Joiners, fitters and home woodworkers need a small block plane that works in one hand. They use it to trim end grain, break edges and ease parts that are a shade too big. The palm pushes from behind while a forefinger steadies the front. The blade comes out for sharpening every few hours of work and must go back without tools. Bench tools that any woodworker owns may be used to set it.

The plane lives in a dusty, sometimes damp workshop and gets a wipe of oil now and then. Its sole must stay flat through years of rubbing on wood. Finger strength alone must hold the blade, and a hard turn by a strong hand should not break anything. Owners must be able to fit the plain replacement blades already on sale.

The maker is a small foundry with its own machine shop. Its moulding boxes part only on a flat plane, and assembly is by hand.

| Target | Limit |
|---|---|
| Yearly volume | 10,000 |
| Length, width, height | at most 160, 50 and 75 mm |
| Mass | at most 450 g |
| Blade to be accepted | 34.9 mm (1 3/8 in) wide, 2 mm thick |
| Cutting angle to the wood | 40 to 55 degrees |
| Opening ahead of the edge, when cutting | at most 2 mm |
| Edge setting | from 0.5 mm inside the sole to 0.5 mm proud |
| Push on the edge without slip | 100 N |
| Factory cost | at most 30 dollars |

# The design

**What the hand and the wood ask**

Two loads matter. The wood pushes the edge back with up to 100 N, and the fingers load whatever clamps the blade. I take 0.3 N m as a light turn and 0.6 N m as a firm one. On a 32 mm wheel that is about 19 and 38 N at the rim. The light turn must hold the blade; the firm one must not break the plane.

**A low blade under a tall palm**

| Choice | Option | Verdict |
|---|---|---|
| Blade | Bevel down | The bed takes the whole cutting angle. Even at 40 degrees, an 88.5 mm blade with the same palm cap over it reaches about 80 mm; the limit is 75 |
| | Bevel up, bed at 23 degrees | Chosen: 23 + 25 = 48 degrees, and 64 mm high |
| Depth setting | Screw and slide | At least two more machined pieces, against tight mass and cost limits |
| | Light hammer | Chosen: costs no mechanism |
| Clamp | Wedge | Needs a blow to tighten, and gives the palm no rest |
| | Lever cap, screw head on top | The head sits where the palm pushes |
| | Lever cap, wheel underneath | Chosen: the cap's top is a clear dome |
| Body | Milled from solid | A 120 x 45 x 28.5 mm steel block weighs 1.2 kg before cutting |
| | Cast aluminium | Lighter, but the sole wears sooner |
| | Cast grey iron | Chosen |

**One turn, two pinches**

The cap hooks under a cross rod. A stem at its tail screws down onto the blade, the tail rises, and the cap's lip presses the blade just behind its bevel. Measured up the blade from the edge, the lip's middle is at 7 mm, the rod at 22 and the stem at 62. The lever is 40 / 15 = 2.7 to 1.

The foot bears on a ring 8 to 11.4 mm across, because its friction limits the clamp force. With M6 x 1 and friction of 0.15, a firm turn gives 600 / (0.16 + 0.15 x (3.1 + 4.9)) = about 440 N. A pointed foot would give 600 / (0.16 + 0.15 x 3.1) = 960 N.

From 440 N at the foot:

- Lip: 440 x 40 / 15 = 1,170 N.
- Rod: 440 + 1,170 = 1,610 N.

A light turn gives half of that. With friction of only 0.1 on each face, the blade then holds (220 + 590) x 0.1 x 2 = 160 N.

**The rod and the iron round it**

A bar cast across the channel would need a core beneath it, so the bar is a separate 4 mm rod. The cap's seat is 35 mm wide and reaches close to the walls, which keeps the bending short. With the load taken 3.5 mm from the middle of each wall, the stress is 805 x 3.5 / 6.28 = 450 MPa. The steel yields at about 800. A 3 mm rod would see 1,060 MPa.

Each wall is 3.5 mm thick at the rod, with about 4 mm of iron above the hole. The countersink leaves 3 mm of bore, so the bearing pressure is 805 / (4 x 3) = 67 MPa.

**Carrying the blade without a solid ramp**

Carrying a solid ramp on as far as the stem would take some 40 x 36 x 12 mm more iron, over 100 g. Instead, a short bed carries the front of the blade and two posts, 7 mm across at the foot, carry the rear. All are milled in one plane. The posts stand 16 mm apart, with their centres 2.6 mm behind the stem's axis, so under the clamp the blade bridges only the short gap between them.

The blade has 0.75 mm of play on each side, enough to tap its edge parallel with the sole. The mouth starts 1.5 mm ahead of the edge. Above the first millimetre its front leans forward to let the shaving out. It runs 0.8 mm past the blade's pocket at each end, which leaves 3 mm of wall. With a mouth no wider than the pocket, a blade hard against a wall would meet the rounded end of the throat while its edge is still about 0.9 mm inside the sole. A rib, its top 9.5 mm above the sole, stiffens the body ahead of the slot.

**A cap that hooks, and lets go**

The seat has the rod's radius. Its front flank is 0.6 mm high and stops the cap creeping back; the taller rear flank passes the palm's push to the rod. The wheel runs up 4.5 mm, which sinks the seat by 4.5 x 14 / 54 = 1.2 mm, so the cap slides out to the rear.

At the seat, the cap carries 440 x 40 = 17,600 N mm. On a section modulus of about 225 mm³ that is 78 MPa, against about 250 MPa at which this iron breaks.

**Pieces and how they are made**

| Piece | Material | Process | What it asks of the shape |
|---|---|---|---|
| Body | Grey iron EN-GJL-250 | Sand cast, milled, drilled, sole ground, japanned | Channel open upward, so no core; 1.5 degrees of draft; 2 mm of stock on the sole |
| Cap | Grey iron | Sand cast on its side round one core, milled, tapped, japanned | The arched rim does not suit a flat parting, hence the core; draft both ways from the middle |
| Wheel | Grey iron | Sand cast with its flutes, faced, drilled, reamed, japanned | Draft on rim and recess |
| Stem | Bolt steel 23MnB4 | Cold headed, thread and knurl rolled, hardened, blackened | Small radii; a knurl hard enough to cut the iron |
| Cross rod | Alloy steel 42CrMo4, about 30 HRC | Cut from wire, ends cupped, flared in place | Thin rims that spread before the rod swells |
| Blade | Tool steel O1 | Blanked from strip, hardened, ground, oiled | Plain outline; soft tail |

The cap's boss is 12 mm thick against 3.5 to 4 mm in the dome. Fed through the dome it could freeze porous just where it is tapped, so the feeder joins the boss's end, which is then milled flat.

No finished pieces are bought, only stock such as wire, strip and iron. The blade keeps the standard width and thickness, so bought replacements fit the pocket; one that reaches past the cap's tail would stand out under the palm.

**Putting it together**

1. Push the rod through both walls and flare its ends.
2. Press the stem into the wheel, then screw it into the cap.
3. Slide the cap under the rod from the rear.
4. Hold up the dome, slide the blade in beneath it, and tighten.

**Against the brief**

| Target | Verdict |
|---|---|
| 10,000 a year | Not shown. Castings, headed wire and blanked strip suit it, but the shop's hours for 30,000 castings a year, their machining and assembly must be worked out |
| Size | Met: 120 x 45 x 64 mm |
| Mass | Met only as drawn: about 440 g. I keep the iron in the cap's nose and neck, where it bends, and save it on the heel, which ends just behind the blade's tail; a heel 20 mm longer would bring 460 g, 10 g over. The 10 g in hand must cover a stronger rod, the iron round it, a stronger cap and the scatter of sand castings; if the strengthened plane weighs too much, iron must come off elsewhere |
| Standard blade | Met in width and thickness: 34.9 x 2 mm in a 36.4 mm pocket. Lengths on sale must be checked against the 88.5 mm drawn |
| Cutting angle | Met: 48 degrees |
| Opening ahead of the edge | Met: 1.5 mm with the edge flush, less as it comes out |
| Edge setting | Met: the blade draws back freely, and comes about 1 mm proud when centred and 0.9 mm when hard against a wall |
| 100 N without slip | Met by calculation: 160 N after a light turn |
| Tool-free blade removal | Met: the wheel turns by hand |
| Hard turn by a strong hand | Missed by calculation on an oiled thread; see below |
| Flat sole, rust | To be tested: flatness under a firm turn and after long rubbing, and rust on the bare sole with only a wipe of oil |
| One-hand grip | Drawn, with a domed cap for the palm and a 17 mm dish for the forefinger; users have yet to try it |
| Cost | Not costed: material and hours per plane must be summed against the 30 dollars. The hammer setting, coreless body, plain blade and single grade of iron serve it |

The weak spots, all still open:

- **Overtightening.** Oil raises the clamp force. At 0.6 N m with friction of 0.1, the rod sees 2,290 N and about 640 MPa. About 1 N m on an oiled thread, at 640 / 0.6 = 1,070 MPa, could bend the rod or crack the iron round it. Before release the rod, the iron round it and the cap must be made strong enough for the hardest turn a strong hand gives this wheel, and tested at it with thread and foot oiled. That turn has first to be measured on the wheel; from it follow the rod's diameter, the iron above its holes and the cap's sections at seat and neck.
- **Thread.** Only 7 mm of stem sits in the boss when clamped, and a little less as the cap flexes. Its wear in dust needs a trial; if it wears loose, stem and boss must be longer and the dome above them higher.
- **Depth.** Friction alone holds the setting. The 160 N is for a steady push; knocks on end grain must be tried too.
- **Cap nose.** It is thick for its gate, so a first casting should be sawn through boss and seat. If it is porous, the gate must grow.

The model doesn't yet have this strengthening: its rod, the iron round it and the cap are at the strength given here.

design.py (build123d, millimetres) builds the pieces and their assembly, and ends with product, the parts list, where each made piece names the folder of its shop programs. Its other words: bodies: what moves as one, the first standing still; joins: how the copies of a body hold; joints: a tree, each at 0 in the pose drawn; after: joints that move first; holds_by: the pair that keeps a setting, or hand, or load; lifted: off the floor for this move; stops: copies that meet at the end of a range; followers: pushed along until they touch; order: each copy with the way it comes from, and how far; show: about six seconds of the product at work; set: formed after fitting; comes_out: pulls right out; carries: the load of its use; yearly: how many are made in a year; spec: the ratings, loads, sizes and flows of such a product; turn: leaves its place by turning; tolerances: datums, sizes and fits that matter, by piece.

FILE: design.py
"""Cast iron block plane. A wheel lifts the tail of the palm cap, which rocks under a cross rod and pinches the hand-set blade on its bed."""
from functools import cache
from math import cos, radians, sqrt, tan

from build123d import *


# All castings
DRAFT = 1.5
STOCK, SOLE_STOCK = 1.5, 2  # iron that is machined away
ROOT_R, RIM_R = 1.5, 1  # inside corners, outside edges

# Body: x from the toe, z from the sole
LENGTH, END_R = 120, 70  # the heel ends just behind the blade's tail
WIDTH, CHANNEL_W, FLOOR = 45, 36, 3.5  # walls thick enough for iron to fill
WIDEST_X, SIDE_R, CHANNEL_R = 58, 560, 800  # the sides are flat arcs, boat fashion
WALL_TOP = [(-1, 4), (8, 6.5), (20, 8.5), (31, 13.5), (46, 24), (62, 28.5), (77, 24), (97, 11), (108, 6.5), (121, 4)]
REST_X, REST_D, REST_TOP, REST_DRAFT = 12, 20.5, 7.5, 5
DISH_D, DISH_DEPTH = 17, 1
RIB_X, RIB_W, RIB_TOP, RIB_DRAFT = 33, 8, 9.5, 10
POST_X, POST_D = 96.5, 7
POST_PITCH = 16  # two posts side by side
LUG_L, LUG_R, LUG_NOSE_R, LUG_INSET = 12, 4, 2, 0.3
EDGE_X, BED_ANGLE = 37, 23  # where the plane of the bed meets the sole
MOUTH_GAP, MOUTH_W, MOUTH_R, MOUTH_DEPTH = 1.5, 3.5, 1.6, 5  # cut up into the corners of the throat
MOUTH_SIDE = 0.8  # past the pocket at each end, as room for the blade's corners
BED_L, THROAT, THROAT_R, SIDE_PLAY = 18, 1, 3.2, 0.75

# Blade, rod and cap: x up the bed from the cutting edge, z above the bed
BLADE_L, BLADE_W, BLADE_T = 88.5, 34.9, 2  # standard 1 3/8 in plane iron
BEVEL, TAIL_L = 25, 18  # the tail stays soft for the hammer
ROD_X, ROD_Z, ROD_D = 22, 12.5, 4
ROD_HOLE, ROD_SINK, ROD_FLARE = 4.1, 5.1, 4.5  # the rod is free in its holes, and its ends lie inside the countersinks
CUP_D, CUP_DEPTH = 3.7, 1  # the hollow in each end, as flared
LIP_X, LIP_L, LIP_H, LIP_BEVEL, NOSE_W = 6, 2, 0.5, 45, 35  # a narrow lip, bevelled for the shaving
RELIEF_L, RELIEF_DEPTH, RELIEF_R = 16, 0.8, 2  # behind the lip
SEAT_DEPTH = 0.6  # the seat has the rod's radius, and bears close to both walls
# Sections of the cap: (x, z) of the widest line, (x, z) of the crown, half width, fullness (0.55 is an ellipse), depth of the underside
CAP_ROWS = [
    ((1, 3), (1, 4.5), 19, 0.95, 2.5),  # the nose, with stock on lip, flanks and seat
    ((6, 3), (6, 5.5), 19, 0.95, 2.5),
    ((10.5, 4), (10.5, 7.5), 19, 0.95, 3),
    ((15, 6.5), (15, 9.5), 19, 0.95, 3.5),
    ((19, 9), (19, 11.5), 19, 0.95, 5.5),
    ((23, 10), (23, 12.5), 19, 0.95, 6.5),
    ((29, 8.5), (27.5, 13), 17.5, 0.9, 4.5),
    ((35, 8.5), (32, 15.5), 16, 0.85, 2.5),
    ((40.5, 12.5), (36.5, 19.5), 15, 0.8, 3),
    ((45, 16.5), (41, 23.5), 14.5, 0.75, 3),
    ((49.5, 20), (46.5, 29), 14, 0.65, 2.5),
    ((54.5, 22.5), (53, 34), 14, 0.6, 3),
    ((60, 24), (59.5, 37), 14.5, 0.55, 3),
    ((65.5, 25), (66.5, 38), 15, 0.55, 3),
    ((71.5, 24.5), (73.5, 37.5), 15, 0.55, 2.5),
    ((77.5, 23), (81, 35), 14.5, 0.55, 2),
    ((83, 21), (87, 31), 13, 0.55, 2),
    ((87.5, 19), (90.5, 26), 10, 0.55, 2),
    ((90.5, 17.5), (92.5, 21), 6.5, 0.55, 2),
    ((92, 16.5), (92.5, 17.5), 2, 0.55, 1),
]
HOLLOW_ROWS = [  # shallow in the neck, which is bent hardest
    ((30, 2.5), (29.5, 3.5), 6, 0.8, 1),
    ((33, 3.5), (32, 6), 9, 0.8, 2.5),
    ((37.5, 6), (35.5, 10.5), 10, 0.8, 5),
    ((42.5, 10), (39.5, 15.5), 10.5, 0.8, 6),
    ((46.5, 14.5), (43.5, 20.5), 10.5, 0.75, 7),
    ((50.5, 18), (48.5, 25.5), 10.5, 0.65, 8),
    ((55, 20.5), (54, 30), 10.5, 0.6, 9),
    ((60, 22), (59.5, 33), 11, 0.55, 10),
    ((65.5, 23), (66.5, 34.5), 11.5, 0.55, 10),
    ((71, 22.5), (73, 34), 11.5, 0.55, 10),
    ((76.5, 21), (79.5, 32), 11, 0.55, 10),
    ((81.5, 19), (84.5, 28.5), 9.5, 0.55, 10),
    ((85.5, 17.5), (87.5, 23.5), 6.5, 0.55, 6),
    ((88, 16.5), (88.5, 18), 2, 0.55, 1.5),
]
SPINE, SPINE_D = [(25, 8.5), (35, 17.5), (49, 28)], 4  # the bead up the middle of the neck

# Stem, wheel and the cap's boss: z along the stem from the face of its foot
STEM_X = 62  # square to the blade, with no lean, so that the foot bears flat
FOOT_D, FOOT_H, HEADED_R = 12, 3, 0.3
RING_D, RING_DEPTH = 8, 0.5  # the foot bears on a ring, whose friction takes half of the hand's torque
THREAD_D, PITCH, THREAD_FROM, STEM_L = 6, 1, 12.5, 25  # ISO metric M6 x 1
BLANK_D = 5.3  # pitch diameter, class 6g
SHANK_D, KNURL_D, KNURL_L = 6.45, 6.6, 4  # a straight knurl of 0.3 pitch rises from the shank, whose plain end is the pilot
KNURL_UNDER = 0.065  # the most that knurl and shank may be under size once hardened, so that every knurl bites the wheel
WHEEL_BORE, BORE_MOUTH = 6.5, 7.3
WHEEL_D, WHEEL_T, WHEEL_EDGE_R = 32, 7, 0.5
FLUTES, FLUTE_D, FLUTE_DEPTH = 22, 2.5, 1
RECESS_D, RECESS_DEPTH, HUB_D, HUB_FOOT_D = 27, 2, 9.5, 12
HOLES, HOLE_D, HOLE_CIRCLE, FIRST_HOLE = 3, 6, 18, 48
BOSS_D, BOSS_Z, BOSS_DRAFT, BOSS_R = 12, 18, 3, 1  # the end is milled flat where the feeder's neck joined it
WHEEL_TRAVEL = 4.5  # sinks the seat clear of the rod
TAP_DRILL, TAP_MOUTH, TAP_LEAD, DRILL_POINT = 5, 6.6, 2, 140

BED = Location((EDGE_X, 0, 0), (0, -BED_ANGLE, 0))
ROD = BED * Pos(ROD_X, 0, ROD_Z)
STEM = Pos(STEM_X, 0, BLADE_T)  # in the cap
BOSS = STEM * Pos(0, 0, BOSS_Z)
LIP_HEEL = Pos(LIP_X + LIP_L, 0, BLADE_T)
RELIEF_X = LIP_X + LIP_L + sqrt(RELIEF_R**2 - (RELIEF_R - RELIEF_DEPTH) ** 2) - RELIEF_R  # so that its radius runs out at the lip's heel
LAND_Z = ROD_Z - ROD_D / 2 + SEAT_DEPTH
ROD_SPAN = round(WIDTH - 2 * (ROD.position.Z + SOLE_STOCK) * tan(radians(DRAFT)), 1)  # over the countersinks
ROD_L = ROD_SPAN - (ROD_SINK - ROD_FLARE)
POST_SEAT = (POST_X - EDGE_X) / cos(radians(BED_ANGLE))  # up the bed
POCKET_L, POCKET_W = POST_SEAT + POST_D, BLADE_W + 2 * SIDE_PLAY
MOUTH_X = EDGE_X - MOUTH_GAP + MOUTH_W / 2
KNURL_FROM, SHANK_TOP = FOOT_H + 1, FOOT_H + WHEEL_T
TAP_DEPTH = STEM_L + WHEEL_TRAVEL + TAP_LEAD - BOSS_Z
DRILL_DEPTH = TAP_DEPTH + 1.5 * PITCH
DRILL_TIP = DRILL_DEPTH + TAP_DRILL / 2 / tan(radians(DRILL_POINT / 2))
FROM_BASE = (Align.CENTER, Align.MIN)


def boat(width, radius):
    """The plan between two flat arcs that are `width` apart at WIDEST_X."""
    with BuildSketch() as plan:
        with Locations((LENGTH / 2, 0)):
            Rectangle(LENGTH + 10, 2 * width)
        for side in (1, -1):
            with Locations((WIDEST_X, side * (width / 2 - radius))):
                Circle(radius, mode=Mode.INTERSECT)
    return plan.sketch


def edges_at(part, z):
    return part.edges().filter_by(Plane.XY).filter_by_position(Axis.Z, z - 0.01, z + 0.01)


@cache
def body_casting():
    """The body as it leaves the sand, with stock on sole, bed and posts."""
    with BuildPart() as channel:
        with BuildSketch(Plane.XY.offset(FLOOR)):
            add(boat(CHANNEL_W, CHANNEL_R))
        extrude(amount=30, taper=-DRAFT)
        fillet(edges_at(channel, FLOOR).filter_by(GeomType.CIRCLE), ROOT_R)

    with BuildPart() as casting:
        # boat-shaped block with round ends, cut to the line of the walls and hollowed
        with BuildSketch(Plane.XY.offset(-SOLE_STOCK)):
            add(boat(WIDTH, SIDE_R))
            for x in (END_R, LENGTH - END_R):
                with Locations((x, 0)):
                    Circle(END_R, mode=Mode.INTERSECT)
        extrude(amount=35, taper=DRAFT)
        with BuildSketch(Plane.XZ):
            with BuildLine():
                Spline(WALL_TOP)
                Polyline(WALL_TOP[-1], (WALL_TOP[-1][0], -5), (WALL_TOP[0][0], -5), WALL_TOP[0])
            make_face()
        extrude(amount=WIDTH, both=True, mode=Mode.INTERSECT)
        add(channel, mode=Mode.SUBTRACT)
        wall_tops = casting.faces().filter_by(GeomType.EXTRUSION)
        fillet([e for e in wall_tops.edges() if e.length > LENGTH / 2], RIM_R)

        # dished finger rest
        with BuildSketch(Plane.XY.offset(FLOOR)):
            with Locations((REST_X, 0)):
                Circle(REST_D / 2)
        extrude(amount=REST_TOP - FLOOR, taper=REST_DRAFT)
        fillet(edges_at(casting, REST_TOP), RIM_R)
        with BuildSketch(Plane.XZ.shift_origin((REST_X, 0, REST_TOP))):
            Ellipse(DISH_D / 2, DISH_DEPTH)
            split(bisect_by=Plane.YZ)
        revolve(axis=Axis((REST_X, 0, 0), (0, 0, 1)), mode=Mode.SUBTRACT)

        # posts under the blade
        with BuildSketch(Plane.XY.offset(FLOOR)):
            with Locations((POST_X, POST_PITCH / 2), (POST_X, -POST_PITCH / 2)):
                Circle(POST_D / 2)
        extrude(amount=(BED * Pos(POST_SEAT + POST_D / 2, 0, STOCK)).position.Z - FLOOR, taper=DRAFT)
        fillet([e for e in edges_at(casting, FLOOR) if e.is_closed], RIM_R)

        # rib ahead of the mouth and pad for the bed, from wall to wall
        with BuildSketch(Plane.XZ) as across:
            foot, top = [(BED * Pos(x, 0, STOCK)).position for x in (0, BED_L)]
            heel = top.X + STOCK
            Polygon((foot.X, foot.Z), (heel, foot.Z), (top.X, top.Z), align=None)
            with Locations((RIB_X, FLOOR)):
                Trapezoid(RIB_W, RIB_TOP - FLOOR, 90 - RIB_DRAFT, align=FROM_BASE)
            with Locations((EDGE_X, 0)):
                Rectangle(2.5 * BED_L, FLOOR, align=FROM_BASE)
            fillet(across.vertices().filter_by_position(Axis.X, RIB_X - RIB_W, heel), ROOT_R)
        extrude(amount=CHANNEL_W / 2 + 1, both=True)

        # lug on the heel, which is struck to draw the blade back
        lug_end = Vector(LENGTH - LUG_INSET, 0, FLOOR - LUG_INSET)
        with BuildSketch(Plane.XZ.shift_origin(lug_end)) as lug:
            Polygon((-LUG_L, 0), (0, 0), (0, LUG_R), align=None)
            fillet(lug.vertices().sort_by(Axis.Y)[-1], LUG_NOSE_R)
        revolve(axis=Axis(lug_end, (1, 0, 0)))
    return casting.part


def make_body():
    with BuildPart() as body:
        add(body_casting())
        split(bisect_by=Plane.XY)  # the sole
        with BuildSketch():
            with Locations((MOUTH_X, 0)):
                RectangleRounded(MOUTH_W, POCKET_W + 2 * MOUTH_SIDE, MOUTH_R)
        extrude(amount=MOUTH_DEPTH, mode=Mode.SUBTRACT)
        # throat, bed and the tops of the posts in one plane, and the blade's room between the walls
        with BuildSketch(Plane(BED)):
            with Locations((POCKET_L / 2 - THROAT, 0)):
                RectangleRounded(POCKET_L, POCKET_W, THROAT_R)
        extrude(amount=25, mode=Mode.SUBTRACT)
        with Locations(*[Plane(ROD.position + (0, side * ROD_SPAN / 2, 0), z_dir=(0, side, 0)) for side in (1, -1)]):
            CounterSinkHole(ROD_HOLE / 2, ROD_SINK / 2, ROD_SPAN / 2, 90)
    return body.part


def make_cross_rod():
    """As set: a punch flares the thin rim of each hollow end into its countersink, with too little force to swell the rod."""
    end, flare = ROD_L / 2, (ROD_FLARE - ROD_D) / 2
    with BuildPart() as rod:
        with BuildSketch(Plane.XZ):
            Polygon((0, 0), (ROD_D / 2, 0), (ROD_D / 2, end - flare), (ROD_FLARE / 2, end), (CUP_D / 2, end),
                    (CUP_D / 2 - CUP_DEPTH, end - CUP_DEPTH), (0, end - CUP_DEPTH), align=None)
            mirror(about=Plane.XZ)
        revolve()
    return rod.part


def make_blade():
    with BuildPart() as blade:
        with BuildSketch():
            Rectangle(BLADE_L - BLADE_W / 2, BLADE_W, align=(Align.MIN, Align.CENTER))
            with Locations((BLADE_L - BLADE_W / 2, 0)):
                Circle(BLADE_W / 2)
        extrude(amount=BLADE_T)
        split(bisect_by=Plane.XY.rotated((0, -BEVEL, 0)), keep=Keep.BOTTOM)  # bevel up
    return blade.part


def section(widest, crown, half, fullness, below):
    """A rounded section across the cap, from its crown to `below` under its widest line, with draft to both sides of the middle plane."""
    origin = Vector(widest[0], 0, widest[1])
    up = Vector(crown[0], 0, crown[1]) - origin
    edges = []
    for rise, k in ((up, fullness), (-up.normalized() * below, max(fullness, 0.8))):
        fall = rise.normalized() * half * k * tan(radians(DRAFT))
        for wide in (Vector(0, half, 0), Vector(0, -half, 0)):
            edges.append(Edge.make_bezier(*[origin + p for p in (rise, rise - fall + wide * k, wide + rise * k, wide)]))
    return Face(Wire(edges))


@cache
def cap_hollow():
    """The room under the dome. The flask parts on a plane, which the arched rim is not, so a core forms it"""
    with BuildPart() as hollow:
        loft([section(*row) for row in HOLLOW_ROWS])
    return hollow.part


@cache
def cap_core():
    with BuildPart() as core:
        add(cap_hollow())
        with BuildSketch(Plane(BOSS)):
            Circle(BOSS_D / 2)
        extrude(amount=20, taper=-BOSS_DRAFT, mode=Mode.SUBTRACT)
        fillet(edges_at(core, BOSS.position.Z).filter_by(GeomType.CIRCLE), BOSS_R)
    return core.part


@cache
def cap_pattern():
    """The cap's outside, with the core in it and stock on the nose."""
    with BuildPart() as pattern:
        loft([section(*row) for row in CAP_ROWS])
        with BuildSketch(Plane.XZ):  # square front
            with Locations((LIP_X - STOCK, BLADE_T)):
                Rectangle(10, 20, align=(Align.MAX, Align.CENTER))
        extrude(amount=WIDTH / 2, both=True, taper=-DRAFT, mode=Mode.SUBTRACT)
        with BuildLine(Plane.XZ) as spine:
            ThreePointArc(SPINE)
        with BuildSketch(Plane(spine.line @ 0, x_dir=(0, 1, 0), z_dir=spine.line % 0)):
            Circle(SPINE_D / 2)
        sweep(path=spine.line)
        add(cap_hollow())
    return pattern.part


def make_cap():
    with BuildPart() as cap:
        add(cap_pattern())
        add(cap_core(), mode=Mode.SUBTRACT)
        with BuildSketch(Plane.XY.offset(BLADE_T)):  # lip, front and flanks
            with Locations((LIP_X, 0)):
                Rectangle(LENGTH, NOSE_W, align=(Align.MIN, Align.CENTER))
        extrude(amount=WIDTH, mode=Mode.INTERSECT)
        with BuildSketch(Plane.XZ):
            with Locations((LIP_X, BLADE_T + LIP_H)):  # bevel
                Rectangle(ROD_X, ROD_Z, rotation=LIP_BEVEL, align=FROM_BASE)
            with Locations((RELIEF_X, BLADE_T + RELIEF_DEPTH)):  # relief
                RectangleRounded(RELIEF_L, 3 * RELIEF_R, RELIEF_R, align=(Align.MIN, Align.MAX))
            with Locations((ROD_X, ROD_Z)):  # the rod's seat, open upward
                Circle(ROD_D / 2)
                Rectangle(ROD_D, ROD_D, align=FROM_BASE)
            with Locations((ROD_X, LAND_Z)):  # the land ahead of it
                Rectangle(ROD_X, ROD_D, align=(Align.MAX, Align.MIN))
        extrude(amount=NOSE_W, both=True, mode=Mode.SUBTRACT)
        with BuildSketch(Plane(BOSS * Rot(90, 0, 0))):  # blind hole, countersunk and tapped
            Polygon((0, 0), (TAP_MOUTH / 2, 0), (THREAD_D / 2, (TAP_MOUTH - THREAD_D) / 2), (THREAD_D / 2, TAP_DEPTH), (TAP_DRILL / 2, TAP_DEPTH),
                    (TAP_DRILL / 2, DRILL_DEPTH), (0, DRILL_TIP), align=None)
        revolve(axis=Axis(BOSS), mode=Mode.SUBTRACT)
    return cap.part


@cache
def wheel_casting():
    """The wheel as it leaves the sand, with stock on the underside."""
    with BuildPart() as casting:
        with BuildSketch(Plane.XY.offset(-STOCK)):
            Circle(WHEEL_D / 2)
        extrude(amount=WHEEL_T + STOCK, taper=DRAFT)
        with PolarLocations(WHEEL_D / 2 + FLUTE_D / 2 - FLUTE_DEPTH, FLUTES):
            Cylinder(FLUTE_D / 2, 3 * WHEEL_T, rotation=(0, -DRAFT, 0), mode=Mode.SUBTRACT)
        fillet([e for e in casting.edges() if e.length > WHEEL_T], RIM_R)
        fillet(edges_at(casting, WHEEL_T), WHEEL_EDGE_R)
        with BuildSketch(Plane.XZ.shift_origin((0, 0, WHEEL_T))):
            Polygon((HUB_D / 2, 0), (HUB_FOOT_D / 2, -RECESS_DEPTH), (RECESS_D / 2 - RECESS_DEPTH, -RECESS_DEPTH), (RECESS_D / 2, 0), align=None)
        revolve(mode=Mode.SUBTRACT)
    return casting.part


def make_wheel():
    with BuildPart() as wheel:
        add(wheel_casting())
        split(bisect_by=Plane.XY)
        with Locations(Rot(180, 0, 0)):
            CounterSinkHole(WHEEL_BORE / 2, BORE_MOUTH / 2, counter_sink_angle=90)
        with PolarLocations(HOLE_CIRCLE / 2, HOLES, FIRST_HOLE):
            Hole(HOLE_D / 2)
    return wheel.part


def make_stem():
    """Ring-faced foot, knurled shank for the wheel, and rolled thread."""
    # knurl and thread are drawn plain, over their crests
    with BuildPart() as stem:
        with BuildSketch(Plane.XZ) as half:
            Polygon((0, RING_DEPTH), (RING_D / 2 - RING_DEPTH, RING_DEPTH), (RING_D / 2, 0), (FOOT_D / 2, 0), (FOOT_D / 2, FOOT_H), (SHANK_D / 2, FOOT_H),
                    (SHANK_D / 2, SHANK_TOP), (BLANK_D / 2, SHANK_TOP + PITCH), (BLANK_D / 2, STEM_L), (0, STEM_L), align=None)
            fillet([v for v in half.vertices() if v.X > RING_D / 2 or v.Y == FOOT_H], HEADED_R)
            with Locations((0, KNURL_FROM)):
                Rectangle(KNURL_D / 2, KNURL_L, align=Align.MIN)
            with Locations((0, THREAD_FROM)):
                Rectangle(THREAD_D / 2, STEM_L - THREAD_FROM, align=Align.MIN)
            chamfer(half.vertices().group_by(Axis.Y)[-1].sort_by(Axis.X)[-1], PITCH / 2)
        revolve()
    return stem.part


if __name__ == "__main__":
    assembly = Compound(children=[
        Location() * make_body(),  # Body-1
        Location(ROD.position, (90, 0, 0)) * make_cross_rod(),  # Cross rod-1
        BED * make_blade(),  # Blade-1
        BED * make_cap(),  # Cap-1
        BED * STEM * make_stem(),  # Stem-1
        BED * STEM * Pos(0, 0, FOOT_H) * make_wheel(),  # Wheel-1
    ])

UP_BED, OFF_BED = Plane(BED).x_dir, Plane(BED).z_dir
RUN_UP = 360 * WHEEL_TRAVEL / PITCH
OILED_STEEL = "#6a5d52 steel"

product = {
    "name": "Block plane",
    "yearly": 10000,
    "pieces": {  # the iron is grey, EN-GJL-250
        "Body": {"folder": "body", "material": "cast iron", "finish": "#2c2e32 paint"},
        "Cross rod": {"folder": "cross_rod", "material": "alloy steel 42CrMo4", "finish": OILED_STEEL, "set": True},  # about 30 HRC
        "Blade": {"folder": "blade", "material": "tool steel O1", "finish": OILED_STEEL},
        "Cap": {"folder": "cap", "material": "cast iron", "finish": "#4a3c35 paint",
                "threads": [{"male": False, "d": THREAD_D, "pitch": PITCH, "from": BOSS.position, "to": (BOSS * Pos(0, 0, TAP_DEPTH - TAP_LEAD)).position}]},
        "Stem": {"folder": "stem", "material": "bolt steel 23MnB4", "finish": "blackened steel",
                 "threads": [{"male": True, "d": THREAD_D, "pitch": PITCH, "from": [0, 0, THREAD_FROM], "to": [0, 0, STEM_L]}]},
        "Wheel": {"folder": "wheel", "material": "cast iron", "finish": "#302b27 paint"},
    },
    "bodies": {"frame": ["Body-1", "Cross rod-1"], "blade": ["Blade-1"], "cap": ["Cap-1"], "wheel": ["Wheel-1", "Stem-1"]},
    "joins": [["Cross rod-1", "Body-1", "stake"], ["Stem-1", "Wheel-1", "press"]],
    "tolerances": {"Stem": {"features": [{"at": [dia / 2, 0, z], "size": [-KNURL_UNDER, 0]} for dia, z in (
        (SHANK_D, (FOOT_H + KNURL_FROM) / 2), (KNURL_D, KNURL_FROM + KNURL_L / 2), (SHANK_D, (KNURL_FROM + KNURL_L + SHANK_TOP) / 2))]}},
    "joints": [
        # The cap stands on the blade. Slackened, it tips on its lip and the seat sinks from the rod; with the wheel run up, it slides out to the rear.
        {"name": "cap", "type": "turn-slide", "on": "frame", "moves": "cap", "at": (BED * LIP_HEEL).position, "axis": UP_BED, "about": [0, 1, 0],
         "range": {"slide": [0, 60], "turn": [0, 4.5]}, "after": {"clamp": RUN_UP}, "comes_out": True, "holds_by": ["Stem-1", "Blade-1"]},
        # 0.3 to 0.6 N m gives 220 to 440 N at the foot, 590 to 1,170 N at the lip and 810 to 1,610 N at the rod. With the cap off, the stem screws right out
        {"name": "clamp", "type": "screw", "on": "cap", "moves": "wheel", "at": (BED * STEM).position, "axis": OFF_BED, "pitch": PITCH,
         "range": [0, RUN_UP], "holds_by": ["Stem-1", "Cap-1"]},
        # Forward, the bevel meets the front of the mouth, 1 mm below the sole; backward, the blade comes out and leaves the cap loose.
        # Friction holds it under the lip as well as under the foot
        {"name": "depth", "type": "slide", "on": "frame", "moves": "blade", "at": BED.position, "axis": UP_BED, "range": [-2.6, 70],
         "after": {"clamp": 180}, "comes_out": True, "lifted": True, "holds_by": ["Stem-1", "Blade-1"]},
    ],

    "followers": [{"joint": "cap.turn", "between": ["Stem-1", "Blade-1"], "toward": 1}],
    "stops": [{"joint": "clamp", "at": 0, "between": ["Stem-1", "Blade-1"]}, {"joint": "cap.slide", "at": 0, "between": ["Cap-1", "Cross rod-1"]},
              {"joint": "depth", "at": -2.6, "between": ["Blade-1", "Body-1"]}],

    "order": [
        {"put": ["Body-1"]},
        {"put": ["Cross rod-1"], "from": [0, -1, 0], "travel": 50},
        {"group": "cap", "steps": [
            {"put": ["Wheel-1"]},
            {"put": ["Stem-1"], "from": -OFF_BED, "travel": 30},
            {"put": ["Cap-1"], "from": OFF_BED, "travel": 20}]},  # screwed on
        {"put": ["@cap"], "path": [OFF_BED * -1.2, UP_BED * 90]},
        {"put": ["Blade-1"], "from": UP_BED, "travel": 100},  # under the cap, which is held up by its dome; the wheel is a turn slack, and is tightened last
    ],
    "show": [
        {"move": {"clamp": RUN_UP}, "seconds": 1.5},
        {"move": {"cap.slide": 15}, "seconds": 0.8},
        {"move": {"cap.slide": 0}, "seconds": 0.8},
        {"move": {"clamp": 180}, "seconds": 1.3},
        {"move": {"depth": 3}, "seconds": 0.6},
        {"move": {"depth": 0}, "seconds": 0.6},
        {"move": {"clamp": 0}, "seconds": 0.6},
    ],
    "carries": [{"on": ["Cap-1"], "newtons": 100}],  # the palm
    "spec": {
        "size": [LENGTH, WIDTH, 64], "grams": 440,
        "loads": [{"on": "Blade-1", "newtons": 100, "way": [1, 0, 0], "at": BED.position}, {"joint": "clamp", "newton_metres": 0.6}],
    },
}
